**Kick-off: long-reach arc welding robot arm**

Our frame and trailer customers weld seams that a short robot reaches only from a track. They need a floor-mounted, six-axis arm with a hollow wrist, so that the torch cable cannot snag on the work.

**Work.** Payload is 6 kg and reach 2 m from the floor axis to the wrist centre. The tool may load the wrist with 10 N·m in bending and 3 N·m about its own axis. The main axes must reach 140°/s and the wrist axes 250°/s. The arm turns at least 150° each way on its foot. Repeatability is ±0.1 mm.

**Interfaces.** Existing plinths take four M16 bolts on a 310 mm square. The tool face has a 55 mm outer and a 45 mm inner locating diameter and six M4 threads on a 66 mm circle. The arm carries our 7 kg wire feeder and a 500 A water-cooled torch. The torch's 26 mm cable may bend to three diameters. The cabinet runs on single-phase 220 V.

**Conditions.** Two shifts, 0 to 45 °C, spatter and grinding dust. Moving leads must last 3 million cycles. ISO 10218-1 applies: the arm must hold its pose without power, and travel must be limited mechanically.

**Delivery.** The arm with feeder and torch weighs at most 270 kg. It ships folded in a crate 1.7 × 0.7 × 1.4 m inside.

**Volume and cost.** 500 a year. Factory cost is to stay under 6,500 dollars without cabinet, feeder and torch.

**Means.** We are a general machine builder with machining, sheet metal, welding and assembly. Regional suppliers mould plastics and rubber, forge, cast in sand or dies, extrude, cut and grind gears, heat-treat and coat. Drives and bearings come from catalogues.

---

**Two metres, and what hangs on the shoulder**

I start with the reach. The shoulder axis J2 stands 170 mm ahead of the floor axis J1. The lower arm is 820 mm, and the wrist centre lies 1,015 mm along a forearm whose axis is offset 220 mm from the elbow J3. Stretched out, that gives 170 + 820 + √(220² + 1,015²) = 2,029 mm.

The worst static case is the arm level with 6 kg at the end. Adding up the link weights I estimate 920 N·m at J2. A 14.3 N·m motor through 121:1 at 80 % gives 1,384 N·m, and the cycloidal reducer is rated 1,225. That is enough. The motor's brake holds 16 × 121 = 1,936 N·m.

Should J3's drive sit at the shoulder and work through a parallel linkage? Its motor and reducer weigh 13.2 kg, so moving them saves 13.2 × 9.81 × 0.82 = 106 N·m. J2 doesn't need that, and a linkage adds bars and bearings and gets in the way of folding. J3 is driven directly. With estimated masses it carries 9.81 × (8 × 0.38 + 11 × 0.83 + 6.5 × 1.08 + 6 × 1.18) ≈ 260 N·m with the forearm level, and about 280 once it dips and the 220 mm offset adds its part. The drive gives 3.18 × 121 × 0.8 = 308. That is the thinnest margin among the drives.

The feeder goes behind the elbow, with its outlet on the J4 axis. There it takes 7.2 × 9.81 × 0.26 = 18 N·m off J3, and the torch cable runs straight into the forearm. On the turret it would need a long outside loop, which is what the customer wants to lose.

A fork at the elbow would be stiffer, but both its cheeks would have to clear the feeder. I use a single-sided lower arm. Its inner face runs 118 mm from the middle plane where the feeder, 92 mm to its latch, passes at full opening.

**Keeping the middle of every joint free**

A motor on the J1 axis would block the harness. It stands beside the axis instead and drives a hollow 36.75:1 cycloidal reducer through a 27:82 spur pair, 112:1 in all. This gives 630 N·m lasting and 1,900 peak. The stretched arm has an inertia of about 150 kg·m² by estimate, so the peak brings it to 180°/s in roughly 0.25 s.

The reducer's bearing takes 2,450 N·m of tilt. A J2 peak of 2,150 plus about 95 kg × 9.81 × 0.17 makes 2,310. But at that peak the stretched arm's mass also accelerates upward, at about 10 m/s² by estimate, and 95 × 10 × 0.17 adds another 160. That would use up the margin. The controller therefore limits J2's peak to 2,000. The arm then accelerates at about 9 m/s², and 2,000 + 158 + 145 = 2,303 leaves about 150. That is 6 % on estimated masses, so the limit must be confirmed with weighed links.

Fourteen leads rise through a fixed 47 mm sleeve in J1. Clamped close above and below the joint they would twist too sharply. I put one clip low in the base and the other 520 mm above the floor, which leaves the shortest lead about 0.54 m. The twist is 170 / 0.54 = 315°/m, so I specify torsion cable rated ±360°/m for 5 million cycles. Ordinary ±180°/m cable would fail the range. Coolant hoses and the welding cable run outside the lower arm, in clips on two steel bars, with the gas hose tied on.

J4 needs a large bore too: a hollow 50:1 strain-wave unit with 60 mm, driven by a motor at its side through a 40:96 belt. A fixed 39 mm tube keeps the torch cable away from the wrist motors' leads, which twist round it inside a 55 mm liner. They have about 450 mm free, or 150 / 0.45 = 333°/m. The unit's big seals eat about half the motor's torque. After that and the other losses I count on 45 N·m, which faces less than 20: the tool's 10, 6.5 × 9.81 × 0.08 = 5 from the wrist body, and a few more from the wrist's motors and housing, which sit above the axis.

**Getting torque past the torch cable**

The usual way to drive J5 and J6 is by concentric tubes from the elbow. Those tubes would have to surround the cable and end in bevel gears. Two 200 W motors in the root of the wrist cost J3 only 2.8 × 9.81 × 0.74 = 20 N·m, so they go there, each with a belt in one prong. J5 has an 80:1 strain-wave unit good for 34 N·m against 15 from the tool and the wrist body.

J6's motion turns the corner through mitre gears on the J5 axis, then a 22:61 spur pair whose larger gear surrounds the cable. Where the reduction sits matters. The spur pair has 0.08 mm of backlash at a radius of 30.5 mm, and the torch tip lies about 80 mm off the J6 axis. With the pair last, the tip would wander 0.08 / 30.5 × 80 = 0.21 mm, more than the whole ±0.1 mm band. With a hollow 30:1 strain-wave unit last, it is 0.007 mm. J6 has 9 N·m for a load of 3. Its belt also turns when J5 swings, and software takes that out.

Between the prongs the torch cable stands in a free loop of 104 mm radius, four diameters. As J5 bends to its end the loop rises into a trough in front of the motors and keeps about three.

Software alone would not limit J5 and J6 mechanically. Two M10 screws reach through the far prong, one for each end of J5's 235°, and stop the wrist body's cheek. At J5's peak of 74 N·m a screw takes 74 / 0.057 = 1,300 N. That bends it at no more than 1,300 × 14 / 53 = 343 MPa, and it yields at 640. With 440° of travel J6 would pass any fixed stop, so it gets ±158°. A lug on the torch's insulator meets a steel post on the J6 reducer. At the peak of 25 N·m they press with 25 / 0.049 = 510 N, and the friction under the post's M4 screw holds about 0.15 × 3,800 = 570. The lug is laminate, so the stop lets no welding current into the arm.

**Castings and gears at 500 a year**

Ten pieces are sand castings. Dies for links of this size would not pay back at 500 a year, and welded boxes would need much more fitting and machining. The price is 1.5° of draft, 2.5 mm of stock on machined faces, and cored rooms. The base is grey iron, since its weight loads no axis. The turret is ductile iron, because the shoulder's stops strike it. The other eight are A356-T6.

Strength is not what sizes the forearm. Its top and bottom flats alone, 60 × 6 mm, see about 172,000 / 34,300 = 5 MPa at rest. The section, 140 × 107 mm, is there for stiffness and cable room.

The cost aim decides the gears. Case-hardened and ground teeth are available, but at peak torque the flanks bear only 470 and 550 MPa. Bar that is already quenched and tempered allows 750, so I hob it and skip grinding the teeth. Of the spur gears only J6's small pinion gets a hardened skin. Straps, motor plates and the connector box are laser-cut. Guides are turned acetal. The insulators between torch, feeder and arm are turned laminate, the torch's with a milled lug, since none of these small parts justifies a mould.

Motors, reducers, belts, bearings, seals, connectors, feeder and torch are bought.

**Building it and keeping it running**

The J1 reducer goes into the turret, and the turret onto the base. The sleeve, the J1 and J2 drives, the lower arm, the finished elbow, the forearm and the wrist follow. J6's pinion and input shaft are built as cartridges on the bench, so their bearings can be fitted in the open. Motor plates have slots with 6 mm of travel: belts go on slack and are then tightened. The harness goes in with J1 and J4 at zero, so that the twist is equal both ways.

Each joint has a pair of 4 mm holes for a gauge pin, to zero its encoder. The encoder battery sits behind a hatch, and a capacitor holds the counts for 15 minutes while it is changed.

**Check against the brief**

- Reach: met, 2,029 mm.
- Payload: at rest J2 carries 6 kg by the estimates above, but for J3 it isn't shown: 280 of 308 N·m leaves 9 % on estimated masses. The links must be weighed and its motor's heating over a working cycle worked out and tested; if either fails, J3 needs a larger motor.
- Wrist loads: met, with 45, 34 and 9 N·m on J4 to J6.
- Speeds: met. The slowest main axis is J2 at 160°/s; the wrist axes reach 294, 294 and 427.
- Turn on the foot: met, ±170°.
- Repeatability: to be tested on the first arm.
- Plinth, tool face, feeder, torch and 220 V: met, with four 18 mm holes on 310 mm, diameters of 55 and 45 mm, six M4 on 66 mm, a 500 A torch and 220 V motors.
- Torch cable bend: to be tested. Folded, the loop keeps 90 mm or more, 3.5 diameters; at J5's end I estimate about three. Below 78 mm the trough must be deepened.
- Lead life: to be tested. The cable rating covers the twist, but J1's leads use 88 % of their allowed twist at the end of travel and J4's about 93 %. For bending at J2 and J3, and for the torch cable, the makers must still give a life.
- Two-shift duty, spatter, dust and temperature: to be tested. Gasketed covers and lip seals round the torch cable protect the wrist.
- ISO 10218-1: every motor has a brake (J3 to J5 hold 484, 180 and 120 N·m against 280, 20 and 15), though on J4 to J6 it holds only while the belt is whole. If J5's belt snaps, the torch can swing down onto a welder's hand. At their motors' peak torque the belts of J4 and J5 pull 3.8 / 0.0191 = 199 and 1.91 / 0.0143 = 134 N, and at its brake's rated torque J6's pulls 1.5 / 0.021 = 71. Before release these pulls, with the pretension, must still be set against the belts' rating, and a replacement interval set. J1 to J3 meet stops 1 to 2° past their range, and so do J5 and J6. J4 has stop posts, but at its peak one takes 130 / 0.069 = 1,880 N, and the friction under its M5 screw holds only about 0.15 × 6,400 = 960. They must be pinned. By the sums above the stops of J5 and J6 hold their drives' peak torque, J6's by only a tenth on an assumed friction, so its post needs a pin too. Whether the stops also end a run at full speed isn't shown: J1's pin alone meets 0.5 × 150 × 3.14² = 740 J. What each stop can absorb must be worked out, then tested.
- Mass: met by estimate, 242 kg; to be weighed.
- Crate: met, about 1.46 × 0.51 × 1.16 m folded.
- Cost: not costed. Sand castings, hobbed gears and catalogue drives serve it, but suppliers' prices must be added up against the 6,500 dollars before release.

Some weak spots remain. The fixed bends right behind the power connector are tighter than three lead diameters; unless the cable's maker allows that, the box must be deeper. The elbow's stop blocks are thick lumps beside 8 mm walls, so the foundry needs risers and chills there. The J1 stop pin is soft and meant to bend in a full-speed crash, after which it must be replaced.

design.py (build123d, millimetres) builds the pieces and their assembly, and ends with product, the parts list, where each made piece names the folder of its shop programs. Its other words: bodies: what moves as one, the first standing still; joins: how the copies of a body hold; joints: a tree, each at 0 in the pose drawn; couples: gears, screws, belts and cables; cables: drawn only; order: each copy with the way it comes from, and how far; show: about six seconds of the product at work; stands: false if it is held, hung or bolted down; mounted: what a wall, door or bench holds; yearly: how many are made in a year; spec: the ratings, loads, sizes and flows of such a product; drives: what moves each axis; tools: tool points with their payload; tolerances: datums, sizes and fits that matter, by piece. Part 1 of 6:

FILE: design.py
"""Six-axis hollow-wrist arc welding robot, 6 kg, 2 m reach, with wire feeder and torch, folded for shipping."""
import math
from functools import cache
from typing import NamedTuple

from build123d import *


# ---------------------------------------------------------------- axes and pose
SHOULDER_X, SHOULDER_Z = 170, 420  # J2 from J1 and from the floor
ARM = 820  # J2 to J3
ELBOW_OFFSET = 220  # J3 to J4
FOREARM = 1015  # along J4 to the wrist centre
LEAN, DIP, WRIST_BEND = 59.5, 2, 97.5  # lower arm back from upright, forearm below level, torch down from straight

X, Y, Z = Vector(1, 0, 0), Vector(0, 1, 0), Vector(0, 0, 1)
AT_J2 = Pos(SHOULDER_X, 0, SHOULDER_Z)
IN_ARM = AT_J2 * Rot(0, -90 - LEAN, 0) * Rot(90, 0, 0)  # x along the lower arm, z toward its outer face
IN_ELBOW = Pos((IN_ARM * Pos(ARM, 0, 0)).position) * Rot(0, DIP, 0)  # on J3, x along the forearm
IN_FOREARM = IN_ELBOW * Pos(0, 0, ELBOW_OFFSET)  # x is J4
IN_WRIST = IN_FOREARM * Pos(FOREARM, 0, 0) * Rot(0, WRIST_BEND - 90, 0)  # y is J5, the torch points to -z
DRAFT = 1.5  # on all castings
SLOPE = math.tan(math.radians(DRAFT))

STOCK = 2.5  # left on cast faces that are machined
PLAY = 0.04  # off a spigot that enters a bore
SNUG = 0.02  # a large ball bearing's journal is so much over its size (m5), a small one's less; every outer ring slides into a seat of H7
END_PLAY = 0.5  # beside a floating bearing's outer ring
GLUE_GAP = 0.05  # round a pin that is set in retaining compound
LEAD = 0.8  # lead-in chamfers


# ---------------------------------------------------------------- kinds of bought units and fastenings
class Servo(NamedTuple):
    """A servomotor with brake and encoder: the flange's face on z = 0, the shaft toward +z."""
    flange: float
    pilot: float
    pilot_h: float
    circle: float
    screw: int
    flange_t: float
    length: float
    cap: float
    shaft: float
    shaft_l: float
    key: float
    key_l: float
    end_screw: int


class Cycloidal(NamedTuple):
    """A cycloidal reducer: the flange's seat on z = 0, the output toward +z."""
    body: float
    flange: float
    flange_t: float
    circle: float
    count: int
    back: float
    carrier: float
    out: float
    bore: float


class Screws(NamedTuple):
    """Like screws: the thickness that they clamp, the way their heads look, and where these bear.
    sunk: the counterbore's depth. wall: the thickness of the other piece, if it is tapped right through."""
    size: int
    length: int
    grip: float
    way: Vector
    points: list
    sunk: float = 0
    wall: float = 0
    kind: str = "ISO4762"

    @property
    def thread(self):
        return self.wall or self.length - self.grip + 2 * PITCH[self.size]

    @property
    def tapped(self):
        """How far the tap goes."""
        return self.thread + (2.5 * PITCH[self.size] if self.wall else 0)

    def seen_from(self, frame):
        """The same screws, where their own frame stands at that place."""
        return self._replace(way=turn(frame, self.way), points=[tuple(spot(frame, p)) for p in self.points])


class Turned(NamedTuple):
    """A turned piece from z = start upward: its outside and its bore as steps (diameter, upper end), and its edge chamfer.
    mouth: the radius to which the bore's upper edge is rounded."""
    start: float
    outside: list
    inside: list = []
    edge: float = 0.5
    mouth: float = 0

    @property
    def end(self):
        return self.outside[-1][1]

    def contour(self, steps, out):
        """One side's corners (r, z), with every edge that stands out chamfered; out is 1 outside and -1 in the bore."""
        corners, low = [], self.start
        for k, (d, high) in enumerate(steps):
            r = d / 2
            for z, up, other in ((low, 1, k - 1), (high, -1, k + 1)):
                step = out * (r - steps[other][0] / 2) if 0 <= other < len(steps) else self.edge * 2
                c = self.mouth if self.mouth and out < 0 and z == self.end else min(self.edge, step / 2)
                corners += [(r - out * c, z), (r, z + up * c)][::up] if c > 0.1 else [(r, z)]
            low = high
        return corners

    @property
    def profile(self):
        bore = self.contour(self.inside, -1) if self.inside else [(0, self.start), (0, self.end)]
        return self.contour(self.outside, 1) + bore[::-1]


class Stop(NamedTuple):
    """A lug on the lower arm, with a buffer on each flank, between two abutments of the next link.
    width: along the radius. half: half the lug's thickness. buffer, abutment: their thicknesses."""
    radius: float
    width: float
    height: float
    half: float
    buffer: float
    abutment: float


class Belt(NamedTuple):
    """A toothed belt of 3 mm pitch from a pulley at a to one at b."""
    teeth: int
    teeth_a: int
    teeth_b: int

    @property
    def radii(self):
        return [n * BELT_PITCH / (2 * math.pi) for n in (self.teeth_a, self.teeth_b)]

    @property
    def centres(self):
        ra, rb = self.radii
        c = self.teeth * BELT_PITCH / 2
        for _ in range(30):
            lean = math.asin((rb - ra) / c)
            c = (self.teeth * BELT_PITCH - math.pi * (ra + rb) - 2 * lean * (rb - ra)) / (2 * math.cos(lean))
        return c


PITCH = {3: 0.5, 4: 0.7, 5: 0.8, 6: 1, 8: 1.25, 10: 1.5, 12: 1.75}
TAP_DRILL = {3: 2.5, 4: 3.3, 5: 4.2, 6: 5, 8: 6.8, 10: 8.5, 12: 10.2}
CLEARANCE = {3: 3.4, 4: 4.5, 5: 5.5, 6: 6.6, 8: 9, 10: 11}
COUNTERBORE = {4: 8, 5: 10, 6: 11, 8: 14, 10: 17}
HEAD = {3: 5.5, 4: 7, 5: 8.5, 6: 10, 8: 13, 10: 16}
KEY_SIZE = {3: 2.5, 4: 3, 5: 4, 6: 5, 8: 6, 10: 8}
BELT_PITCH, BELT_W, BELT_BACK, BELT_LAND, BELT_TOOTH = 3, 9, 0.8, 0.38, 1.1
PULLEY_FACE, PULLEY_FLANGE, PULLEY_HUB, PULLEY_GROOVE = 10.6, 1.2, 7.5, 1.3
PULLEY_W = PULLEY_FACE + 2 * PULLEY_FLANGE
BUFFER_PLATE, BUFFER_GAP, OVERRUN = 3, 2, 2  # a buffer block's steel plate; its gap to the arm; degrees from the end of a range to its stop
ZERO_D, ZERO_DEPTH = 4, 8  # at each axis a pair of reamed holes, which a gauge pin lines up in the shipping pose to zero the encoder
EYE_SEAT_D, EARTH_SPOT, TOOTHED_WASHER = 30, (14, 1), (5.3, 10, 0.6)  # for M12 eye bolts; an earth terminal's bare seat; DIN 6798
CLINCH = {3: (4.2, 6.3, 1.5), 4: (5.4, 7.9, 2), 5: (6.4, 8.7, 2)}  # self-clinching nuts: hole, body, height
KEYWAY_DEPTH = {3: 1.4, 4: 1.8, 5: 2.3}  # in a hub, DIN 6885
CLIP_T, CLIP_WALL, FLAT_DEPTH = 2, 2.3, 0.5  # a P-clip's legs and loop; flats for set screws

MOTOR_1 = Servo(130, 110, 5, 145, 8, 12, 145, 40, 22, 55, 6, 32, 8)
MOTOR_2 = MOTOR_1._replace(length=165)
MOTOR_3 = Servo(80, 70, 3, 90, 6, 8, 130, 32, 19, 35, 6, 20, 6)
MOTOR_WRIST = Servo(60, 50, 3, 70, 4, 6, 78, 24, 11, 30, 4, 16, 0)  # J5 and J6
MOTOR_4 = MOTOR_WRIST._replace(length=103, shaft=14, key=5, key_l=20)
REDUCER_1 = Cycloidal(210, 250, 17, 233, 12, 12, 176, 72, 57)
REDUCER_2 = Cycloidal(190, 222, 15, 204, 16, 37, 160, 28, 37)
REDUCER_3 = Cycloidal(160, 190, 14, 175, 16, 39, 130, 26, 31)
RATIO = {"J1": 36.75, "J2": 121, "J3": 121, "J4": 50, "J5": 80, "J6": 30}
J2_RANGE, J3_RANGE = (-2, 195), (-8, 162)
J5_BENDS, J6_RANGE = (130, -105), (-158, 158)  # J5's are counted from straight, downward
J1_FACE_RING, ARM_FACE_RING, SLEEVE_RING = (80, 3), (45, 3), (56, 2)  # O-rings in faces: bore and cord
CARRIER_PILOT = 3  # how far a link reaches over a reducer's output

# ---------------------------------------------------------------- base
FOOT, FOOT_T, FOOT_R, FOOT_HOLES, FOOT_HOLE_D = 380, 25, 32, 310, 18  # for M16 anchor bolts
FOOT_DOWEL_Y, FOOT_DOWEL_D, FOOT_SPOT = 181, 10, (34, 2)
BASE_R, BASE_TOP, BASE_BORE_R = 166, 203, 153
DECK_LOW, DECK_TOP, DRAIN_CIRCLE, DRAIN_D = 113, 135, 250, 8  # carries the J1 reducer
OUTLET_ANGLE, OUTLET_D, OUTLET_R, OUTLET_L, OUTLET_RIB, OUTLET_MOUTH = 105, 9, 34, 124, 21, (12, 10)  # J1's old grease leaves under the reducer, through a rib of the deck
BOX_REAR, BOX_FRONT, BOX_HALF, BOX_LOW, BOX_TOP, BOX_T = -232, -112, 132, 26, 188, 2  # its cheeks leave room for a socket on the rear anchor nuts
BOX_SCREW_X, BOX_SCREW_Z = -121, (48, 105, 162)
SOCKETS = {"power": (-62, 110, 36, 104), "encoder": (-5, 110, 36, 77)}  # y, z, width and height of the panel connectors
HATCH_AT, HATCH, HATCH_OPENING, HATCH_HOLES = (74, 107), (104, 150), (78, 140), (92, 120)  # carries the battery and its board
BOARD_W, BOARD_H, BOARD_AT, BOARD_HOLES, STANDOFF, STANDOFF_D = 46, 84, (HATCH_AT[0], 131), (38, 76), 8, 4.2
BOARD_INLET, BOARD_OUTPUTS, BATTERY_AT = (0, -30), [(x, y) for x in (-13, 11) for y in (4, 14, 24)], (HATCH_AT[0], 57)
BASE_EARTH, BOX_EARTH, CLIP_SPACER = (-176, -105), (-106, 130), 60
J1_STOP_X, POST_R, POST_TOP, J1_ZERO = 200, 28, 175, (160, 68)  # the post of the J1 stop; radius and angle of the zero holes
STOP_PIN_D, PIN_HOLE_DEPTH, STOP_NECK_D, BUFFER_D, BUFFER_H = 25, 50, 20, 32, 18  # the pin is soft, and bends to take up a crash at full speed

# ---------------------------------------------------------------- turret
DISC_R, DISC_LOW, DISC_TOP, GEAR_CASE_TOP = 180, 207, 222, 305
DRUM_R, DRUM_NEAR, DRUM_FAR = 120, -68, 62
J2_MOTOR_Y, J2_WALL, J2_POCKET_D, J2_SPOT_D = 0, 18, 200, 188
J1_MOTOR_ANGLE = 118  # round J1 from the front
# The spur gears of J1 and J6 are hobbed in steel that is already quenched and tempered to 30 HRC, in place of case-hardened teeth that are ground.
# Only J6's small solid pinion gets an induction-hardened skin, which takes 0.01 of that pair's backlash; its journals are then ground true to its teeth.
# At their motors' peak torque the flanks bear 470 and 550 MPa, where 750 is allowed
J1_MODULE, J1_PINION_TEETH, J1_GEAR_TEETH, J1_BACKLASH = 2, 27, 82, 0.08
J1_CENTRES = J1_MODULE * (J1_PINION_TEETH + J1_GEAR_TEETH) / 2
J1_GEAR_LOW, J1_GEAR_W, J1_BEARING_Z, GEAR_ROOM_TOP = 241, 20, 273, 287
SLEEVE_D, SLEEVE_BORE = 55, 47
BEARING_6814, BEARING_6900, BEARING_7000 = (70, 90, 10), (10, 22, 6), (10, 26, 8)
SEAL_J1, SEAL_J6_TOP = (SLEEVE_D, 72, 8), (40, 52, 7)
HOOD_R, HOOD_LOW, HOOD_TOP, HOOD_HALF_ANGLE, HOOD_T, HOOD_RIM_TOP = 176, 224, 345, 27, 2, 272
HOOD_FITTING = (-133, -42, 308)
HOOD_WAY_D, HOOD_FITTING_BORE = 40, 36  # the fitting's spigot lines the bulkhead's hole
STRAP_X, STRAP_Y, STRAP_T, STRAP_TOP, CONDUIT_Z = 15, -124, 4, 312, 250
COLLAR_R, COLLAR_TOP, EYE_BOSS_TOP, TURRET_EARTH = 128, 232, 226, (62, -132)  # round the J1 reducer's screws
J2_STOP, J3_STOP, J3_LUG_ANGLE = Stop(144, 44, 26, 18, 40, 32), Stop(116, 36, 24, 13, 25, 26), 203
J2_ZERO, J3_ZERO, ZERO_BACK, GAUGE_SPREAD = -90, 85, 10, 8  # degrees from the lower arm's axis; behind a drum's face; degrees to the screws of the J2 gauge
CONDUIT_D, HOSE_D, WELDING_CABLE_D, TORCH_CABLE_D, WRIST_HARNESS_D, TRUNK_D = 42.5, 15, 16, 26, 15, 25
GAS_HOSE_D, BUNDLE_D = 8, 30  # the bundle: all fourteen leads, as its two clips squeeze them
BUNDLE_LOW, BUNDLE_BEND_R, BUNDLE_CLIP_Z, BUNDLE_CLIP_W = 32, 56, 520, 20  # it sags in the base, and rises on J1 to a clip on the turret
BUNDLE_STRAP_X, BUNDLE_STRAP_W, BUNDLE_STRAP_T, BUNDLE_STRAP_Z = 30, 22, 6, (402, 428)  # carries that clip, from the back of the rear J2 abutment
ARCH_R, ARCH_ANGLE, BUNDLE_TIE_Z = 45, 225, 440  # over the clip the bundle arches down to a tie, where it parts
LEADS = {1: (10.5, 5.5), 2: (12.5, 5.5), 3: (9, 5.5), 4: (6.5, 5.5), 5: (6.5, 5.5), 6: (6.5, 5.5)}  # of each motor: power with brake, and encoder
FERRULE = 9  # how far a hose or cable goes into its end piece

# ---------------------------------------------------------------- lower arm: x along it, z out from the robot's middle plane
ARM_HUB_R = (102, 82)  # at J2 and at J3
ARM_WAIST_X, ARM_WAIST, ARM_WAIST_R = 560, 69, 2400
ARM_SEAT_Z = (REDUCER_2.out - DRUM_NEAR, 72)
ARM_FLOOR_Z, ARM_RECESS_R = (122, 98), (80, 65)
ARM_PARTING, ARM_FACE, ARM_WALL, ARM_EDGE_R = 132, 203, 8, 12
ARM_OUTER = [(-110, 190), (90, ARM_FACE), (716, ARM_FACE), (770, 164), (910, 150)]
ARM_INNER = [(-110, 100), (160, 100), (270, 118), (590, 118), (700, 76), (910, 76)]
LUG_PAD_X, LUG_PAD_Z, ARM_EARTH = 182, 121, (22, -18)  # the wall is thickened behind the J2 lug
BAR_X, BAR_W, BAR_L, BAR_T, HOSE_Y = (690, 130), 20, 118, 6, (-37, 0, 37)
GAS_TIES = [(650, 1), (372, 21), (170, 2)]  # where cable ties hold the gas hose on the welding cable
ARM_CLIP_Y, ARM_CLIP_Z, ARM_CLIP_SUNK = 34, (154, 187), 7  # under each hose bar a clip holds the conduit to a boss in the arm

# ---------------------------------------------------------------- elbow: from J3, x along the forearm
ELBOW_DRUM_R, ELBOW_NEAR, ELBOW_FAR, ELBOW_WALL = 98, REDUCER_3.out - ARM_SEAT_Z[1], 45, 8
J3_MOTOR_Y, J3_WALL, J3_POCKET_D, J3_SPOT_D = 26, 14, 168, 118
ELBOW_NECK = [(22, 2, 70), (182, 100, 32), (196, 190, 18), (72, 190, 18)]  # circles x, z, r of the outline
BARREL_R, BARREL_REAR, BARREL_FRONT, BARREL_BORE, REAR_PLATE_T = 83, 48, 261, 155, 10
ELBOW_COVER_Y, ELBOW_COVER_H, ELBOW_RIM = -86, 22, 13
ELBOW_BOX = [(80, 156, 22), (122, 108, 22), (190, 102, 16), (207, 182, 18), (203, 271, 21), (84, 266, 26)]
ELBOW_CROWN = [*ELBOW_BOX[:4], (180, 247, 44), ELBOW_BOX[5]]  # the cover's bevel widens at its upper front screw
SCOOP_AT, SCOOP_R, SCOOP_DEPTH, ELBOW_FITTING = (305, 92), 192, 5, (157, 140)
FEEDER_PAD_X, FEEDER_PAD_Z, LIFTING_PAD_X, LIFTING_PAD_Z = (-70, 22), 110, (82, 140), 313
PLUG_LUG_X, PLUG_LUG_Y, PLUG_LUG_Z = 128, -60, 258  # holds the wrist harness plug
J4_SEAT_X, J4_BULKHEAD, J4_PAD_X, J4_PAD_Y, J4_CASE_FRONT, J4_CASE_HALF = 221, 18, 156, 90, 197, 50
J4_FLANGE, J4_FLANGE_T, J4_BODY, J4_BACK, J4_OUT, J4_OUT_D, J4_BORE, J4_INPUT_D, J4_INPUT_Z = 152, 11, 122, 32.5, 25, 112, 60, 76, -39.5
J4_HUB_PILOT, J4_ZERO_X, J4_PULLEY_RIM = 72, 254, (84, 4)  # the rim centres the pulley on the wave generator
J4_BELT = Belt(154, 40, 96)
BELT_WAY_END, BELT_WAY_HALF, BELT_WAY_R = 27, 36, 8  # from the J4 motor's axis: the belt case is cored into its corners
J4_CASE_CIRCLE, J4_POST_ANGLES, J4_POST_D, J4_POST_L = 138, (180, 210), 13, 10.5  # two posts on the reducer's case stop a screw's head on the hub
VENT_X, VENT_ANGLES = 240, (166, 194)
RELIEF_D, RELIEF_DEPTH, RELIEF_POINT = 8, 2, 3.5  # behind the tips of the J4 motor's screws
LINER_D, LINER_BORE, LINER_REAR = J4_BORE, 55, 150
GUIDE_D, GUIDE_BORE, GUIDE_L, GUIDE_NECK, BARB = 40, 35, 10, 12.5, 0.55
CABLE_SEAL, GUIDE_COLLAR, GUIDE_Z = (TORCH_CABLE_D, 37, 7), 8, -5  # a lip in each guide's collar shuts the forearm round the torch cable
GUIDE_TUBE_D, GUIDE_TUBE_FRONT = 39, 275  # stands still, and parts the torch cable from the wrist's leads, which twist round it
BRACKET_T, BRACKET_BEND, BRACKET_HALF, BRACKET_REAR = 8, 12, 66, -372
BRACKET_TRAVEL = 12  # its slots set the torch cable's slack
FEEDER_REAR, FEEDER_FRONT, FEEDER_HALF, FEEDER_LOW, FEEDER_TOP = -365, -152, 88, 125, 306
FOOT_SPIGOT_D, FOOT_SPIGOT_L, FEEDER_WASHER = 10, 3.5, (6.4, 12, 1.6)  # a foot over and one under the bracket keep each screw off it
PLATE_T, SLOT_TRAVEL = 4, 6  # of the motor plates, whose slots slacken and tighten the belts

# ---------------------------------------------------------------- forearm and wrist: x along J4
FLANGE_R, FLANGE_T, FLANGE_PILOT, FLANGE_SCREW_R, FLANGE_SCREW_STEP = 83, 13, 80, 71, 16
TUBE_REAR, TUBE_FRONT, TUBE_WALL = 262, 627, 6
TUBE_HALF_W, TUBE_SIDE, TUBE_HALF_H, TUBE_TOP = 70, 29, 53.5, 30  # the eight-sided section
FLANGE_DOWEL = (0, 47)
STRIP_X, STRIP_HALF, STRIP_T, WINDOW_X, WINDOW_HALF = (303, 586), 28, 2, (326, 563), 17
HARNESS_STRAP_X, HARNESS_STRAP_Z = (395, 495), -9  # the strip's two middle screws
HARNESS_STRAP_W, HARNESS_STRAP_T, HARNESS_CLIP_X = 12, 6, 546  # behind them a strap carries the clip of the wrist's leads, far from J4
WRIST_ROOT, WRIST_HALF, WRIST_GAP, WRIST_FLOOR, WRIST_RIM, WRIST_WALL = 641, 80, 60, 66, 10, 6
WRIST_COVER_H, COVER_RIM, COVER_WALL, COVER_BEVEL = 22, 8, 4, 12
WRIST_SIDE = [(655, -6, 14), (760, -520, -500), (FOREARM, 0, 60), (680, -788, 900), (675, 78.5, 34)]  # circles x, z, r of the outline
WRIST_CROWN = WRIST_SIDE[:3] + [(700, -1090, 1192), (731, 12, 90)]  # the covers' bevel widens toward the top of the root
CRESCENT_AT, CRESCENT_R = (790, -273), (250, 272)  # and in a crescent over the hollow: its radii at the rim and at the crown
GASKET_T, GASKET_GAP = 1, 0.8  # under the covers: as cut, and as squeezed
WRIST_COVER_HOLES = [(646, 35), (707, 106.5), (817, 96.5), (920, 76), (1019, 55), (1062, -28.5), (973, -47), (868, -26.5), (757, -15)]
MOTOR_BOX_FRONT, MOTOR_BOX_LOW, MOTOR_BOX_HALF, MOTOR_SEAT_Y, MOTOR_Z = 876, 17, 50, 58, 56
CHIN_LOW, CHIN_FRONT = -41, 706
TROUGH, TROUGH_HALF, TROUGH_WEB_X = [(760, 5, 12), (902, -6, 90), (778, 72, -55)], 20, 856  # in the motor box's front, for the torch cable's loop
LOOP_R, RISE_R = 104, 90  # of that loop, and of the bend that leads into it
FIXTURE_HOLES, FIXTURE_THREAD = [(730, 3), (850, -2), (935, 10)], 6  # through both prongs; set screws shut them after machining
MOTOR_PLUG_D, MOTOR_PLUG_X, MOTOR_PLUG_LOW = 20, {5: 704, 6: 668}, 22  # under the far cover
LEAD_SLOTS = [[(x, z, 11) for x in ends] for z, ends in ((2, (664, 686)), (88, (668, 704)))]  # from the forearm to those plugs, and on to the motors
J5_BELT, J6_BELT, WRIST_BELT_Y = Belt(195, 30, 30), Belt(256, 44, 44), 88.5
J5_SEAT_Y, J5_SPOT_D, J5_FLANGE, J5_FLANGE_T, J5_PILOT, J5_OUT, J5_OUT_D = 69, 96, 93, 7, 72, 24, 56
J5_BEARING_Y, J5_ZERO_R, J5_KEY = -63, 55, (4, 10)
J5_STRIKE, J5_STOP_SEAT, J5_STOP_BOSS = (52.9, 55), 70, 22  # where a stop screw stands beside and below J5 as the wrist body's cheek strikes it; its head's seat; its boss

# ---------------------------------------------------------------- wrist body: from the wrist centre, the torch toward -z
BODY_HALF_X, BODY_HALF_Y, BODY_CORNER, BODY_TOP, BODY_LOW = 60, 58, 26, -68, -116
CHEEK_R, CHEEK_NEAR, CHEEK_FAR, CHEEK_BORE, CHEEK_STOCK = 46, -21, 34, 47, 5.8
LEDGE_D, LEDGE_DEPTH = (100, 156), 1.5  # a ring round J5 is sunk in each side, where the prongs' tips pass
J6_MODULE, J6_PINION_TEETH, J6_GEAR_TEETH, J6_BACKLASH, J6_GEAR_TOP, J6_GEAR_W = 1, 22, 61, 0.08, -84, 8  # they drive the J6 reducer
J6_CENTRES = J6_MODULE * (J6_PINION_TEETH + J6_GEAR_TEETH) / 2
J6_FLANGE, J6_FLANGE_T = 114, 11
J6_POST_D, J6_POST_L, J6_POST_FLOOR, J6_POST_AT = 12, 9, 5, 5  # the J6 stop post: the floor under its screw's head, and which of the retainer's holes it takes
J6_LUG = (51.5, 24, 7)  # on the insulator, meets that post: its reach from J6, width and height
J6_BODY, J6_BACK, J6_RACE, J6_OUT, J6_OUT_D, J6_OUT_PILOT, J6_BORE, J6_INPUT_D, J6_INPUT_PILOT = 94, 34.5, -12, 4, 80, 46, 41, 57, 44
J6_ROOM_D, J6_ROOM_TOP, PINION_ROOM_D, J6_SEAL_TOP, BUSH_COLLAR = 70, -80, 27, -73, 2
CARTRIDGE_D, CARTRIDGE_FLAT, CARTRIDGE_SLOT_W = 25, 10.5, 6.2  # holds the pinion's bearings
LOCK_Z, LOCK_SCREW, LOCK_THREAD, LOCK_DEPTH = -55, (6, 12), 14, 38  # a set screw from the front bears in its slot
WAVE_WASHER, WAVE_T = (17.8, 21.6, 1.2), 0.3  # as it sits on the lower bearing's outer ring, which floats
MITRE_MODULE, MITRE_TEETH, MITRE_FACE, MITRE_BACK, MITRE_HUB, MITRE_BACKLASH = 1.5, 20, 7, 21, 18, 0.01  # lapped as a pair, and shimmed into mesh
SHIM_D, SHIM_L, J6_KEY = 13, 5, (3, 8)
PINION_BEARING_Z = (-32, -82)  # their lower faces
RETAINER_LOW, TOOL_FACE, TOOL_D, TOOL_BORE = -129, -143, 78, 36
TOOL_BACK = RETAINER_LOW - J6_OUT
J6_PLUG_Z = -87
END_CAP_Y, END_CAP_W, TOOL_DOWEL_D = -26.5, 4, 4  # the cap closes the room of the mitre gears
TOOL_SPIGOT, TOOL_RECESS, TOOL_CIRCLE = 55, 45, 66
INSULATOR_T, ADAPTER_D, ADAPTER_T, ADAPTER_LUG, SENSOR_SPIGOT, SENSOR_SPIGOT_L = 9, 106, 18, 0, 50, 4  # the lug: degrees round J6
ADAPTER_FLOOR, TOOL_WASHER, SCREW_SLEEVE, SCREW_COLLAR = 5, (4.3, 9, 0.8), (6.5, 11), (12, 2.5)  # each tool screw stands in a bush that reaches into the insulator
ADAPTER_TOP = TOOL_FACE - INSULATOR_T
SENSOR_TOP = ADAPTER_TOP - ADAPTER_T
NECK_D, NECK_BEND_Z, NECK_BEND_R, NECK_BEND, NECK_RUN, NOZZLE_L = 17, -595, 70, 35, 40, 80


# ---------------------------------------------------------------- sketches that many pieces use
def polar(r, degrees):
    return r * math.cos(math.radians(degrees)), r * math.sin(math.radians(degrees))


def ring(diameter, count, start=0):
    return [polar(diameter / 2, start + 360 * k / count) for k in range(count)]


def spot(frame, point):
    return (frame * Pos(point)).position


def turn(frame, way):
    return spot(frame, way) - frame.position


def up(frame):
    return turn(frame, Z)


def side(y):
    """The side view (x, z) at that y; its normal is -y."""
    return Plane.XZ.offset(-y)


def band(circles, inset=0.0):
    """The outline that a string takes round circles (x, y, r), anticlockwise; a negative r is a hollow."""
    circles = [(Vector(x, y), r - inset) for x, y, r in circles]
    normals = []
    for (a, ra), (b, rb) in zip(circles, circles[1:] + circles[:1]):
        normals.append((b - a).normalized().rotate(Axis.Z, -math.degrees(math.acos((ra - rb) / (b - a).length))))
    edges = []
    for k, (centre, r) in enumerate(circles):
        after, r_after = circles[(k + 1) % len(circles)]
        start, end = centre + normals[k - 1] * r, centre + normals[k] * r
        edges += [Edge.make_tangent_arc(start, Z.cross(normals[k - 1]), end), Edge.make_line(end, after + normals[k] * r_after)]
    return Face(Wire(edges))


def box_corners(x0, x1, y0, y1, r):
    return [(x0 + r, y0 + r, r), (x1 - r, y0 + r, r), (x1 - r, y1 - r, r), (x0 + r, y1 - r, r)]


def drafted(circles, plane, below, above, inset=0.0, edge=(0, 0)):
    """A cast block of that outline, widest on the plane, with its draft to both sides and its two rims rounded."""
    levels = sorted({below, above} | ({0} if below < 0 < above else set()))
    with BuildPart() as block:
        loft([plane.offset(h) * band(circles, inset + abs(h) * SLOPE) for h in levels], ruled=True)
        for h, r in zip((below, above), edge):
            if r:
                fillet([e for e in block.edges() if all(abs(plane.to_local_coords(e @ t).Z - h) < 1e-4 for t in (0, 0.5))], r)
    return block.part


def turned(profile, at=Location()):
    """A solid of revolution about z from its corners (r, z)."""
    with BuildPart() as solid:
        with BuildSketch(Plane.XZ):
            Polygon(*profile, align=None)
        revolve(axis=Axis.Z)
    return at * solid.part


def rod(diameter, low, high, at=Location()):
    return at * Pos(0, 0, min(low, high)) * Solid.make_cylinder(diameter / 2, abs(high - low))


def along_x(y=0, z=0):
    """The frame whose z is x."""
    return Plane((0, y, z), x_dir=Y, z_dir=X).location


def along_y(x=0, z=0):
    """The frame whose z is y."""
    return Plane((x, 0, z), x_dir=X, z_dir=Y).location


def barrel(r, x, z, near, far, edge):
    """A cast drum along y, widest at y = 0, its far rim rounded."""
    with BuildPart() as drum:
        with BuildSketch() as half:
            Polygon((0, near), (r + near * SLOPE, near), (r, 0), (r - far * SLOPE, far), (0, far), align=None)
            fillet([v for v in half.vertices() if v.X > 1 and v.Y > 1], edge)
        revolve(axis=Axis.Y)
    return Pos(x, 0, z) * drum.part


def seat(diameter, mouth, floor, at=Location(), lead=LEAD):
    """What a bore with a lead-in takes away, from its mouth to its floor along z."""
    r, out = diameter / 2, math.copysign(1, mouth - floor)
    return turned([(0, floor), (r, floor), (r, mouth - out * lead), (r + lead, mouth), (0, mouth)], at)


def slab(x0, x1, y0, y1, z0, z1):
    return Pos(min(x0, x1), min(y0, y1), min(z0, z1)) * Solid.make_box(abs(x1 - x0), abs(y1 - y0), abs(z1 - z0))


def prism(face, way):
    return Solid.extrude(face, way)


def places(screws):
    return [Plane(p, z_dir=screws.way).location for p in screws.points]


def clearance_holes(screws):
    r, wide = CLEARANCE[screws.size] / 2, COUNTERBORE.get(screws.size, 0) / 2
    head = [(wide, 0), (wide, screws.sunk), (0, screws.sunk)] if screws.sunk else [(0, 0)]
    hole = turned([(0, -screws.grip), (r, -screws.grip), (r, 0), *head])
    return [at * hole for at in places(screws)]


def tapped_holes(screws):
    """Plain at the major diameter; the hole runs on at the tap drill's size."""
    r, core, top = screws.size / 2, TAP_DRILL[screws.size] / 2, -screws.grip
    end = top - screws.tapped
    drilled = end - 2 * PITCH[screws.size]
    hole = turned([(0, top), (r, top), (r, end), (core, end), (core, drilled), (0, drilled - core * math.tan(math.radians(20)))])
    return [at * hole for at in places(screws)]


def reamed_hole(d, depth, at):
    """From a frame on the face, whose z looks out."""
    r, reamed = d / 2, 0.55 - depth
    return at * turned([(0, 0.5), (r, 0.5), (r, reamed), (r - 0.1, reamed), (r - 0.1, -depth), (0, -depth - 0.36 * r)])


def blind_hole(d, depth, at):
    r = d / 2
    return at * turned([(0, 0.5), (r, 0.5), (r, -depth), (0, -depth - 0.6 * r)])


def zero_hole(at, depth=ZERO_DEPTH):
    return blind_hole(ZERO_D, depth, at)


def radial(r, degrees, z=0):
    """The frame on a drum's wall, whose z looks out."""
    return Plane((*polar(r, degrees), z), z_dir=(*polar(1, degrees), 0)).location


def earth_spot(screw):
    return rod(EARTH_SPOT[0], -screw.grip, EARTH_SPOT[1] + 1, places(screw)[0])


def ring_seat(o_ring):
    """Diameter and depth of the recess that squeezes an O-ring by a fifth."""
    bore, cord = o_ring
    return bore + 2 * cord + 0.2, 0.8 * cord


def recess(o_ring, face):
    diameter, depth = ring_seat(o_ring)
    return rod(diameter, 0, -depth, face)


def threads(screws):
    ends = [[list(Vector(p) - screws.way * d) for d in (screws.grip, screws.grip + screws.thread)] for p in screws.points]
    return [{"male": False, "d": screws.size, "pitch": PITCH[screws.size], "from": a, "to": b} for a, b in ends]


def flank(module, teeth, backlash, steps=5):
    """Radius and half angle of an involute tooth of 20 degrees, from root to tip."""
    pitch, pressure = module * teeth / 2, math.radians(20)
    base, root, tip = pitch * math.cos(pressure), pitch - 1.25 * module, pitch + module
    half = (math.pi * module / 2 - backlash) / (2 * pitch) + math.tan(pressure) - pressure
    radii = [max(base, root) + (tip - max(base, root)) * k / (steps - 1) for k in range(steps)]
    points = [(r, math.degrees(half - math.tan(math.acos(base / r)) + math.acos(base / r))) for r in radii]
    return [(root, points[0][1])] * (root < base) + points


def gear_outline(module, teeth, backlash):
    half, edges = flank(module, teeth, backlash), []
    for k in range(teeth):
        middle = 360 * k / teeth
        up, down = [polar(r, middle - a) for r, a in half], [polar(r, middle + a) for r, a in half[::-1]]
        after = polar(half[0][0], middle + 360 / teeth - half[0][1])
        edges += [Edge.make_spline([Vector(p) for p in up[-5:]]), Edge.make_three_point_arc(up[-1], polar(half[-1][0], middle), down[0]), Edge.make_spline([Vector(p) for p in down[:5]])]
        edges += [Edge.make_line(*up[:2]), Edge.make_line(*down[-2:])] if len(half) > 5 else []
        edges.append(Edge.make_three_point_arc(down[-1], polar(half[0][0], middle + 180 / teeth), after))
    return Face(Wire(edges))


def folded(base, folds, t, radius):
    """Sheet on z = 0 whose flanges fold up by 90 degrees at that inner radius.
    A fold: the frame on its edge of the base (x along it, y outward), its width, and the flat leg."""
    with BuildPart() as sheet:
        extrude(base, amount=t, dir=Z)
        for edge, width, leg in folds:
            add(edge * Solid.revolve(Plane.XZ * Pos(0, t / 2) * Face.make_rect(width, t), 90, Axis((0, 0, t + radius), X)))
            add(edge * Pos(0, t + radius, t + radius) * Rot(90, 0, 0) * prism(leg, Z * t))
    return sheet.part


def third_corner(a, distance, z):
    """The point at height z that lies that far behind a."""
    return a[0] - math.sqrt(distance ** 2 - (z - a[1]) ** 2), z


def belt_frame(a, b, y):
    """On the pulley at a (x, z), x toward the one at b, z along -y."""
    return Plane((a[0], y, a[1]), x_dir=(b[0] - a[0], 0, b[1] - a[1]), z_dir=-Y).location


def clip_reach(d):
    """From what a P-clip holds to its screw."""
    return d / 2 + 8


def square(half):
    return [(x, y) for x in (-half, half) for y in (-half, half)]


# ---------------------------------------------------------------- where the units sit
J1_MOTOR_XY = polar(J1_CENTRES, J1_MOTOR_ANGLE)
AT_REDUCER_1 = Pos(0, 0, DISC_LOW) * Rot(0, 0, J1_MOTOR_ANGLE) * Rot(180, 0, 0)
AT_MOTOR_1 = Pos(*J1_MOTOR_XY, GEAR_CASE_TOP) * Rot(180, 0, 0)
AT_CENTRE_GEAR = Rot(0, 0, J1_MOTOR_ANGLE)
AT_ROTOR_1 = AT_MOTOR_1 * Rot(0, 0, 180 - J1_MOTOR_ANGLE + 180 / J1_PINION_TEETH)
AT_REDUCER_2 = AT_J2 * side(DRUM_NEAR).location
AT_MOTOR_2 = AT_J2 * side(J2_MOTOR_Y).location * Rot(0, 0, -90)
AT_CARRIER = [Pos(x, 0, z - unit.out) for x, z, unit in zip((0, ARM), ARM_SEAT_Z, (REDUCER_2, REDUCER_3))]  # in the lower arm
AT_REDUCER_3 = side(ELBOW_NEAR).location  # in the elbow, like the next four
AT_MOTOR_3 = side(J3_MOTOR_Y).location
AT_REDUCER_4 = Pos(J4_SEAT_X, 0, 0) * along_x(0, ELBOW_OFFSET)
AT_MOTOR_4 = Pos(J4_PAD_X - PLATE_T, 0, 0) * along_x(J4_BELT.centres, ELBOW_OFFSET) * Rot(0, 0, 180)
AT_BELT_4 = AT_MOTOR_4 * Pos(0, 0, J4_SEAT_X + J4_INPUT_Z - J4_PAD_X + PLATE_T - PULLEY_W / 2)
J5_XZ = (FOREARM, 0)  # in the forearm, like the next ones
MOTOR_5_XZ = third_corner(J5_XZ, J5_BELT.centres, MOTOR_Z)
MOTOR_6_XZ = third_corner(J5_XZ, J6_BELT.centres, MOTOR_Z)
AT_MOTOR_5 = along_y(*MOTOR_5_XZ) * Pos(0, 0, MOTOR_SEAT_Y)
AT_MOTOR_6 = side(-MOTOR_SEAT_Y).location * Pos(*MOTOR_6_XZ) * Rot(0, 0, 180)
AT_REDUCER_5 = side(J5_SEAT_Y).location * Pos(*J5_XZ)
AT_BELT_5 = belt_frame(MOTOR_5_XZ, J5_XZ, WRIST_BELT_Y)
AT_BELT_6 = belt_frame(MOTOR_6_XZ, J5_XZ, -WRIST_BELT_Y)
AT_HARNESS_STRAP = side(STRIP_T + HARNESS_STRAP_T - TUBE_HALF_W).location
J5_STOPS = [(p.X, p.Z) for p in [spot(Pos(FOREARM, 0, 0) * Rot(0, bend + s * OVERRUN - 90, 0), (-s * J5_STRIKE[0], 0, -J5_STRIKE[1])) for bend, s in zip(J5_BENDS, (1, -1))]]
AT_TRUNNION = side(0).location  # in the wrist body, like the next five
AT_REDUCER_6 = Pos(0, 0, RETAINER_LOW) * Rot(180, 0, 0)
AT_RING_GEAR = Rot(0, 0, 90)
AT_PINION_SHAFT = Pos(0, -J6_CENTRES, 0) * Rot(0, 0, -90)
AT_LOWER_MITRE = AT_PINION_SHAFT * Rot(180, 0, 0)
AT_INPUT_SHAFT = AT_TRUNNION * Rot(0, 0, 90 + 180 / MITRE_TEETH)
AT_CASE_4 = AT_MOTOR_4 * Rot(0, 0, 90)  # with its plugs downward
AT_J5_INPUT = AT_REDUCER_5 * Rot(180, 0, 0)  # in the forearm
AT_BOX = Pos(BOX_REAR, 0, 0) * along_x()
AT_BRACKET = Pos(0, 0, FEEDER_PAD_Z + BRACKET_T) * Rot(180, 0, 0)
AT_ELBOW_FITTING = side(ELBOW_COVER_Y - ELBOW_COVER_H + SCOOP_DEPTH).location * Pos(*ELBOW_FITTING)
AT_HOOD_FITTING = side(HOOD_FITTING[1]).location * Pos(HOOD_FITTING[0], HOOD_FITTING[2])
ON_DECK, UNDER_DECK = Pos(0, 0, DECK_TOP), Pos(0, 0, DECK_LOW) * Rot(180, 0, 0)
ARM_SEATS = [Pos(x, 0, z) * Rot(180, 0, 0) for x, z in zip((0, ARM), ARM_SEAT_Z)]
AT_HATCH, AT_STOP_PIN = AT_BOX * Pos(0, 0, -BOX_T), Pos(J1_STOP_X, 0, POST_TOP)
AT_CARTRIDGE = Pos(0, -J6_CENTRES, 0)  # in the wrist body, on the pinion's axis
OUTLET_Z = (DECK_LOW + DECK_TOP) / 2
WELL_DEPTH = DECK_TOP - OUTLET_Z + OUTLET_D / 2 + 0.5
AT_OUTLET, OUTLET_WELL = radial(OUTLET_R + OUTLET_L, OUTLET_ANGLE, OUTLET_Z), Pos(*polar(OUTLET_R, OUTLET_ANGLE), DECK_TOP)
ARM_ANGLE = 90 + LEAN  # round the J2 reducer; round the J3 reducer it is DIP more
LUGS = [(J2_STOP, Pos(0, 0, ARM_INNER[0][1] - BUFFER_GAP - J2_STOP.height)),  # in the lower arm: x through the lug, whose end is on z = 0
        (J3_STOP, Pos(ARM, 0, ARM_INNER[-1][1] - BUFFER_GAP - J3_STOP.height) * Rot(0, 0, J3_LUG_ANGLE))]
J2_ABUTMENTS, J3_ABUTMENTS = [[(at * Rot(0, 0, lug - end + s * OVERRUN), s) for end, s in zip(span, (1, -1))]  # where the lug stands as it strikes, and on which side
                              for at, lug, span in ((AT_REDUCER_2, ARM_ANGLE, J2_RANGE), (AT_REDUCER_3, ARM_ANGLE + DIP + J3_LUG_ANGLE, J3_RANGE))]
ABUTMENT_BACK_Y = DRUM_NEAR - ELBOW_NEAR  # of the two J2 abutments
AT_BUNDLE_STRAP = side(ABUTMENT_BACK_Y + BUNDLE_STRAP_T).location
BUFFERS = [[at * Plane((stop.radius, s * stop.half, stop.height / 2), x_dir=X, z_dir=Y * s).location for s in (1, -1)] for stop, at in LUGS]  # in the lower arm
BASE_ZERO, DISC_ZERO = Pos(*polar(*J1_ZERO), BASE_TOP), Pos(*polar(*J1_ZERO), DISC_TOP)
DRUM_ZERO, *GAUGE_HOLES = [AT_REDUCER_2 * radial(DRUM_R + (DRUM_NEAR + ZERO_BACK) * SLOPE, ARM_ANGLE + J2_ZERO + a, -ZERO_BACK) for a in (0, -GAUGE_SPREAD, GAUGE_SPREAD)]
ARM_ZEROS = [Pos(x, 0, 0) * radial(r, angle, ARM_PARTING) for x, r, angle in zip((0, ARM), ARM_HUB_R, (J2_ZERO, J3_ZERO))]
ELBOW_ZEROS = [AT_REDUCER_3 * radial(ELBOW_DRUM_R + (ELBOW_NEAR + ZERO_BACK) * SLOPE, ARM_ANGLE + DIP + J3_ZERO, -ZERO_BACK), along_y(J4_ZERO_X, ELBOW_OFFSET) * Pos(0, 0, BARREL_R)]
HUB_ZERO, BODY_ZERO = radial((BARREL_BORE - 1) / 2, 0, J4_ZERO_X - J4_SEAT_X), along_y(0, -J5_ZERO_R) * Pos(0, 0, BODY_HALF_Y)
PRONG_ZERO = IN_FOREARM.inverse() * IN_WRIST * BODY_ZERO * Pos(0, 0, WRIST_HALF - BODY_HALF_Y)
RETAINER_ZERO, ADAPTER_ZERO = radial(BODY_HALF_Y, 90, (BODY_LOW + RETAINER_LOW) / 2), radial(ADAPTER_D / 2, 90, ADAPTER_TOP - ADAPTER_T / 2)


# ---------------------------------------------------------------- screws
def on_z(points, z):
    return [(x, y, z) for x, y in points]

def on_y(points, y):
    return [(x, y, z) for x, z in points]


def on_x(points, x, up=0):
    return [(x, y, z + up) for y, z in points]


def clusters(circle, angles, first):
    return [polar(circle / 2, first + 120 * k + a) for k in range(3) for a in angles]


def motor_screws(motor, length, wall=0):
    return Screws(motor.screw, length, motor.flange_t, -Z, on_z(ring(motor.circle, 4, 45), -motor.flange_t), wall=wall)


def case_screws(unit):
    return Screws(8, 30, unit.flange_t, Z, on_z(ring(unit.circle, unit.count, 0 if unit.count == 16 else 15), unit.flange_t))


def flange_screws(x, way, wall=0):
    angles = [middle + FLANGE_SCREW_STEP * k for middle in (90, 270) for k in range(-2, 3)]
    return Screws(6, 25, FLANGE_T, way, on_x([polar(FLANGE_SCREW_R, a) for a in angles], x), wall=wall)


def earth_screw(way, seat_):
    """Through a ring terminal and a toothed washer."""
    grip = 1 + TOOTHED_WASHER[2]
    return Screws(5, 10, grip, way, [tuple(Vector(seat_) + way * grip)])


def socket_screws(y, z, width, height):
    return Screws(4, 8, 4 + BOX_T, -Z, on_z([(y + a * (width / 2 - 4), z + b * (height / 2 + 11)) for a in (-1, 1) for b in (-1, 1)], -4))


J1_CARRIER_SCREWS = Screws(10, 40, DECK_TOP - DECK_LOW, -Z, on_z(ring(148, 12), DECK_LOW))
SLEEVE_SCREWS = Screws(5, 16, 5, -Z, on_z(ring(72, 4, 45), DECK_LOW - 5))
BOX_SCREWS = [Screws(5, 10, BOX_T, Y * s, [(BOX_SCREW_X, s * (BOX_HALF + BOX_T), z) for z in BOX_SCREW_Z], kind="ISO7380") for s in (-1, 1)]
SOCKET_SCREWS = {name: socket_screws(*sizes) for name, sizes in SOCKETS.items()}  # on the box, like the next two
HATCH_SCREWS = Screws(4, 8, 2 * BOX_T, -Z, on_z([(HATCH_AT[0] + a * HATCH_HOLES[0] / 2, HATCH_AT[1] + b * HATCH_HOLES[1] / 2) for a, b in square(1)], -BOX_T), kind="ISO7380")
BOX_EARTH_SCREW = earth_screw(Z, (*BOX_EARTH, BOX_T))._replace(length=8)
BOARD_SCREWS = Screws(3, 6, 1.6, Z, on_z([(BOARD_AT[0] + a * BOARD_HOLES[0] / 2, BOARD_AT[1] + b * BOARD_HOLES[1] / 2) for a in (-1, 1) for b in (-1, 1)], STANDOFF + 1.6))  # on the hatch, like the next
BATTERY_SCREWS = Screws(3, 6, 2 + BOX_T, Z, on_z([(BATTERY_AT[0] + d, BATTERY_AT[1]) for d in (-32.5, 32.5)], BOX_T + 2))
EARTH_SCREW, TURRET_EARTH_SCREW, ARM_EARTH_SCREW = [earth_screw(Z, (*at, face - EARTH_SPOT[1])) for at, face in ((BASE_EARTH, FOOT_T), (TURRET_EARTH, DISC_TOP), (ARM_EARTH, ARM_FLOOR_Z[0]))]
TURRET_EYES = Screws(12, 20, 0, Z, on_z([(110, -122), (110, 122)], EYE_BOSS_TOP), wall=EYE_BOSS_TOP - DISC_LOW)  # with the next, three eye bolts lift the folded robot
ELBOW_EYE = Screws(12, 20, 0, Z, [(sum(LIFTING_PAD_X) / 2, 0, LIFTING_PAD_Z)])
BASE_CLIP_SCREW = Screws(5, 70, CLIP_SPACER + CLIP_T, -Z, [(-110, clip_reach(BUNDLE_D), DECK_LOW + 4 - CLIP_SPACER - CLIP_T)])
TURRET_CLIP_SCREWS = Screws(5, 10, CLIP_T, Z, on_z([(-84, -22), (58, 74)], GEAR_CASE_TOP - 3 + CLIP_T))
BUNDLE_STRAP_SCREWS = Screws(5, 16, BUNDLE_STRAP_T, -Z, [(BUNDLE_STRAP_X, z, 0) for z in BUNDLE_STRAP_Z])  # on the bundle's strap, like the next
BUNDLE_CLIP_SCREW = Screws(5, 10, CLIP_T, -Z, [(BUNDLE_STRAP_X, BUNDLE_CLIP_Z, -CLIP_T)], wall=BUNDLE_STRAP_T)
CENTRE_GEAR_SCREWS = Screws(6, 30, J1_GEAR_W, Z, on_z(ring(96, 6), J1_GEAR_LOW + J1_GEAR_W))
PINION_LOW = GEAR_CASE_TOP - J1_GEAR_LOW + 1  # on the J1 motor's shaft
PINION_SCREW = Screws(8, 30, PINION_LOW + 4 - MOTOR_1.shaft_l, Z, [(0, 0, PINION_LOW + 4)])
INPUT_SCREWS = [Screws(motor.end_screw, 35, 20, Z, [(0, 0, motor.shaft_l + 20)]) for motor in (MOTOR_2, MOTOR_3)]
MOTOR_1_SCREWS, MOTOR_2_SCREWS = motor_screws(MOTOR_1, 20), motor_screws(MOTOR_2, 20)  # blind, so that no hole passes the O-ring
MOTOR_3_SCREWS = motor_screws(MOTOR_3, 20, J3_WALL)
WRIST_MOTOR_SCREWS = motor_screws(MOTOR_WRIST, 10, PLATE_T)
HOOD_SCREWS = [Screws(5, 10, HOOD_T, Vector(polar(1, a)), [(*polar(HOOD_R + HOOD_T, a), z) for z in (238, 260)], kind="ISO7380") for a in (160, 200)]
STRAP_SCREW = Screws(5, 16, STRAP_T, -Y, [(STRAP_X, STRAP_Y - STRAP_T, z) for z in (292, 305)])
CONDUIT_CLIP_SCREW = Screws(5, 16, STRAP_T + CLIP_T, -Y, [(STRAP_X, STRAP_Y - STRAP_T - CLIP_T, CONDUIT_Z + clip_reach(CONDUIT_D))])
HOOD_FITTING_SCREWS = Screws(4, 10, 5, Z, on_z(square(20), 5), wall=4)
J2_OUTER_SCREWS = Screws(8, 30, 17, Z, on_z(clusters(138, (-21, -7, 7, 21), 215), ARM_SEAT_Z[0] + 17), sunk=9)  # in the lower arm, like the next five
J2_INNER_SCREWS = Screws(10, 30, 15, Z, on_z(clusters(100, (-12, 12), 215), ARM_SEAT_Z[0] + 15), sunk=11)
J3_OUTPUT_SCREWS = Screws(10, 30, 15, Z, on_z(clusters(106, (-22, 0, 22), 60), ARM_SEAT_Z[1] + 15), sunk=11).seen_from(Pos(ARM, 0, 0))
BAR_SCREWS = Screws(5, 16, BAR_T + CLIP_T, Z, on_z([(x, y + clip_reach(HOSE_D)) for x in BAR_X for y in HOSE_Y], ARM_FACE + BAR_T + CLIP_T), wall=ARM_WALL)
ARM_CLIP_SCREWS = [Screws(5, length, ARM_FACE - ARM_CLIP_SUNK - z + CLIP_T, Z, [(x, ARM_CLIP_Y, ARM_FACE - ARM_CLIP_SUNK)], sunk=ARM_CLIP_SUNK) for x, z, length in zip(BAR_X, ARM_CLIP_Z, (50, 16))]
BUFFER_SCREWS = [Screws(5, 10, BUFFER_PLATE, Z, [(0, 0, BUFFER_PLATE)]).seen_from(at) for pair in BUFFERS for at in pair]
J4_CASE_HOLES = Screws(5, 20, J4_FLANGE_T, Z, on_z(ring(J4_CASE_CIRCLE, 12), J4_FLANGE_T), wall=J4_BULKHEAD)  # on the J4 reducer, like the next five
J4_CASE_SCREWS = J4_CASE_HOLES._replace(points=[p for k, p in enumerate(J4_CASE_HOLES.points) if 30 * k not in J4_POST_ANGLES])
J4_POST_SCREWS = Screws(5, 30, J4_FLANGE_T + J4_POST_L, Z, on_z([polar(J4_CASE_CIRCLE / 2, a) for a in J4_POST_ANGLES], J4_FLANGE_T + J4_POST_L), kind="ISO7380")
J4_HUB_SCREWS = Screws(5, 16, 9, Z, on_z(ring(98, 12, 15), J4_OUT + 9), sunk=TUBE_REAR - J4_SEAT_X - J4_OUT - 9)
J4_STOP_HEAD = Screws(8, 12, 0, -Z, [(*polar(J4_CASE_CIRCLE / 2, sum(J4_POST_ANGLES) / 2 - 180), J4_OUT)], wall=TUBE_REAR - J4_SEAT_X - J4_OUT)
J4_PULLEY_SCREWS = Screws(4, 20, PULLEY_W, -Z, on_z(ring(68, 6), J4_INPUT_Z - PULLEY_W))
J4_PLATE_SCREWS = Screws(4, 12, PLATE_T, -Z, on_z([(x, y) for x in (-16, 16) for y in (-41, 41)], 0))  # on the motor
WRIST_PLATE_SCREWS = Screws(4, 12, PLATE_T, Z, on_z([(-40, 0), (40, -20), (40, 20)], PLATE_T), wall=MOTOR_SEAT_Y - MOTOR_BOX_HALF)
REAR_PLATE_SCREWS = Screws(4, 12, 5, -X, on_x(ring(152, 6), BARREL_REAR - 5, ELBOW_OFFSET), sunk=REAR_PLATE_T - 5)
REAR_SOCKETS = {12: (-54, 26), 20: (-44, -33)}  # by thread, y and z on the rear plate: sensor and feeder
PLUG_CLIP_SCREW = Screws(5, 12, CLIP_T, -Y, [(PLUG_LUG_X, PLUG_LUG_Y - CLIP_T, PLUG_LUG_Z)], wall=12)
ELBOW_COVER_SCREWS = Screws(5, 16, 7, -Y, on_y([(70, 279), (211, 283), (211, 151), (196, 96), (66, 150)], ELBOW_COVER_Y - 7), sunk=ELBOW_COVER_H - 7)
ELBOW_FITTING_SCREWS = Screws(4, 12, 5, Z, on_z(square(26), 5), wall=9)
BRACKET_SCREWS = Screws(8, 20, BRACKET_T, Z, on_z([(x, y) for x in (-55, 5) for y in (-24, 24)], FEEDER_PAD_Z + BRACKET_T))
FEEDER_GRIP = 2 * (FEEDER_LOW - FEEDER_PAD_Z) - BRACKET_T + FEEDER_WASHER[2]
FEEDER_SCREWS = Screws(6, 35, FEEDER_GRIP, -Z, on_z([(x, y) for x in (-340, -180) for y in (-25, 25)], FEEDER_LOW - FEEDER_GRIP))
REAR_FLANGE_SCREWS = flange_screws(TUBE_REAR + FLANGE_T, X, TUBE_REAR - J4_SEAT_X - J4_OUT)  # in the forearm, like the next ones
HUB_FLANGE_SCREWS = REAR_FLANGE_SCREWS.seen_from(along_x().inverse() * Pos(-J4_SEAT_X, 0, 0))  # the same, on the J4 reducer
FRONT_FLANGE_SCREWS = flange_screws(TUBE_FRONT - FLANGE_T, -X, WRIST_ROOT - TUBE_FRONT)
STRIP_SCREWS = Screws(4, 8, STRIP_T, -Y, on_y([(x, z) for x in (314, 575) for z in (-22.5, 22.5)], -TUBE_HALF_W), wall=7)
HARNESS_STRAP_SCREWS = Screws(4, 8, STRIP_T, -Y, [(x, -TUBE_HALF_W, HARNESS_STRAP_Z) for x in HARNESS_STRAP_X], wall=HARNESS_STRAP_T)
HARNESS_CLIP_SCREW = Screws(4, 6, CLIP_T, -Z, [(HARNESS_CLIP_X, HARNESS_STRAP_Z, -CLIP_T)], wall=HARNESS_STRAP_T).seen_from(AT_HARNESS_STRAP)
MOTOR_CLIP_SCREWS = Screws(5, 10, CLIP_T, Y, on_y([(sum(MOTOR_PLUG_X.values()) / 2, MOTOR_PLUG_LOW + z) for z in (14, 30)], WRIST_FLOOR + CLIP_T))
WRIST_COVER_SCREWS = [Screws(4, 12, 5, Y * s, on_y(WRIST_COVER_HOLES, s * (WRIST_HALF + 5)), sunk=WRIST_COVER_H - 5) for s in (-1, 1)]
J5_STOP_SCREWS = Screws(10, 25, 0, Y, on_y(J5_STOPS, J5_STOP_SEAT), wall=J5_STOP_SEAT - WRIST_GAP)  # their tips stand in the gap between the prongs
J5_CASE_SCREWS = Screws(4, 16, J5_FLANGE_T, -Z, on_z(ring(83, 8, 22.5), -J5_FLANGE_T), wall=J5_SEAT_Y - WRIST_GAP)  # on the J5 reducer
J5_OUTPUT_SCREWS = Screws(5, 20, J5_SEAT_Y - J5_OUT - CHEEK_FAR, -Y, on_y(ring(34, 8), CHEEK_FAR))  # in the wrist body, like the next ones
TRUNNION_SCREWS = Screws(4, 20, 10, -Y, on_y(ring(58, 4, 45), -BODY_HALF_Y - 10), sunk=8)
RETAINER_SCREWS = Screws(4, 35, BODY_LOW - RETAINER_LOW + J6_FLANGE_T, -Z, on_z(ring(104, 10), RETAINER_LOW - J6_FLANGE_T))
PLAIN_RETAINER_SCREWS = RETAINER_SCREWS._replace(points=[p for k, p in enumerate(RETAINER_SCREWS.points) if k != J6_POST_AT])
J6_POST_SCREW = Screws(4, 40, RETAINER_SCREWS.grip + J6_POST_FLOOR, -Z, on_z([RETAINER_SCREWS.points[J6_POST_AT][:2]], RETAINER_LOW - J6_FLANGE_T - J6_POST_FLOOR), sunk=J6_POST_L - J6_POST_FLOOR)
RING_GEAR_SCREWS = Screws(3, 12, J6_GEAR_W, Z, on_z(ring(51, 6), J6_GEAR_TOP))
J6_OUTPUT_SCREWS = Screws(4, 12, 5.5, -Z, on_z(ring(64, 6, 15), TOOL_BACK - 5.5), sunk=TOOL_BACK - TOOL_FACE - 5.5)
TOOL_GRIP = INSULATOR_T + ADAPTER_FLOOR + SCREW_COLLAR[1] + TOOL_WASHER[2]
TOOL_SCREWS = Screws(4, 25, TOOL_GRIP, -Z, on_z(ring(TOOL_CIRCLE, 6), TOOL_FACE - TOOL_GRIP), wall=TOOL_BACK - TOOL_FACE)
TOOL_DOWEL = polar(TOOL_CIRCLE / 2, 30)
SENSOR_SCREWS = Screws(5, 50, 40, -Z, on_z(ring(70, 3, 90), SENSOR_TOP - 40), sunk=16)  # under the sensor's boot
AT_LOCK = AT_CARTRIDGE * along_x(0, LOCK_Z) * Pos(0, 0, CARTRIDGE_FLAT)  # at its tip
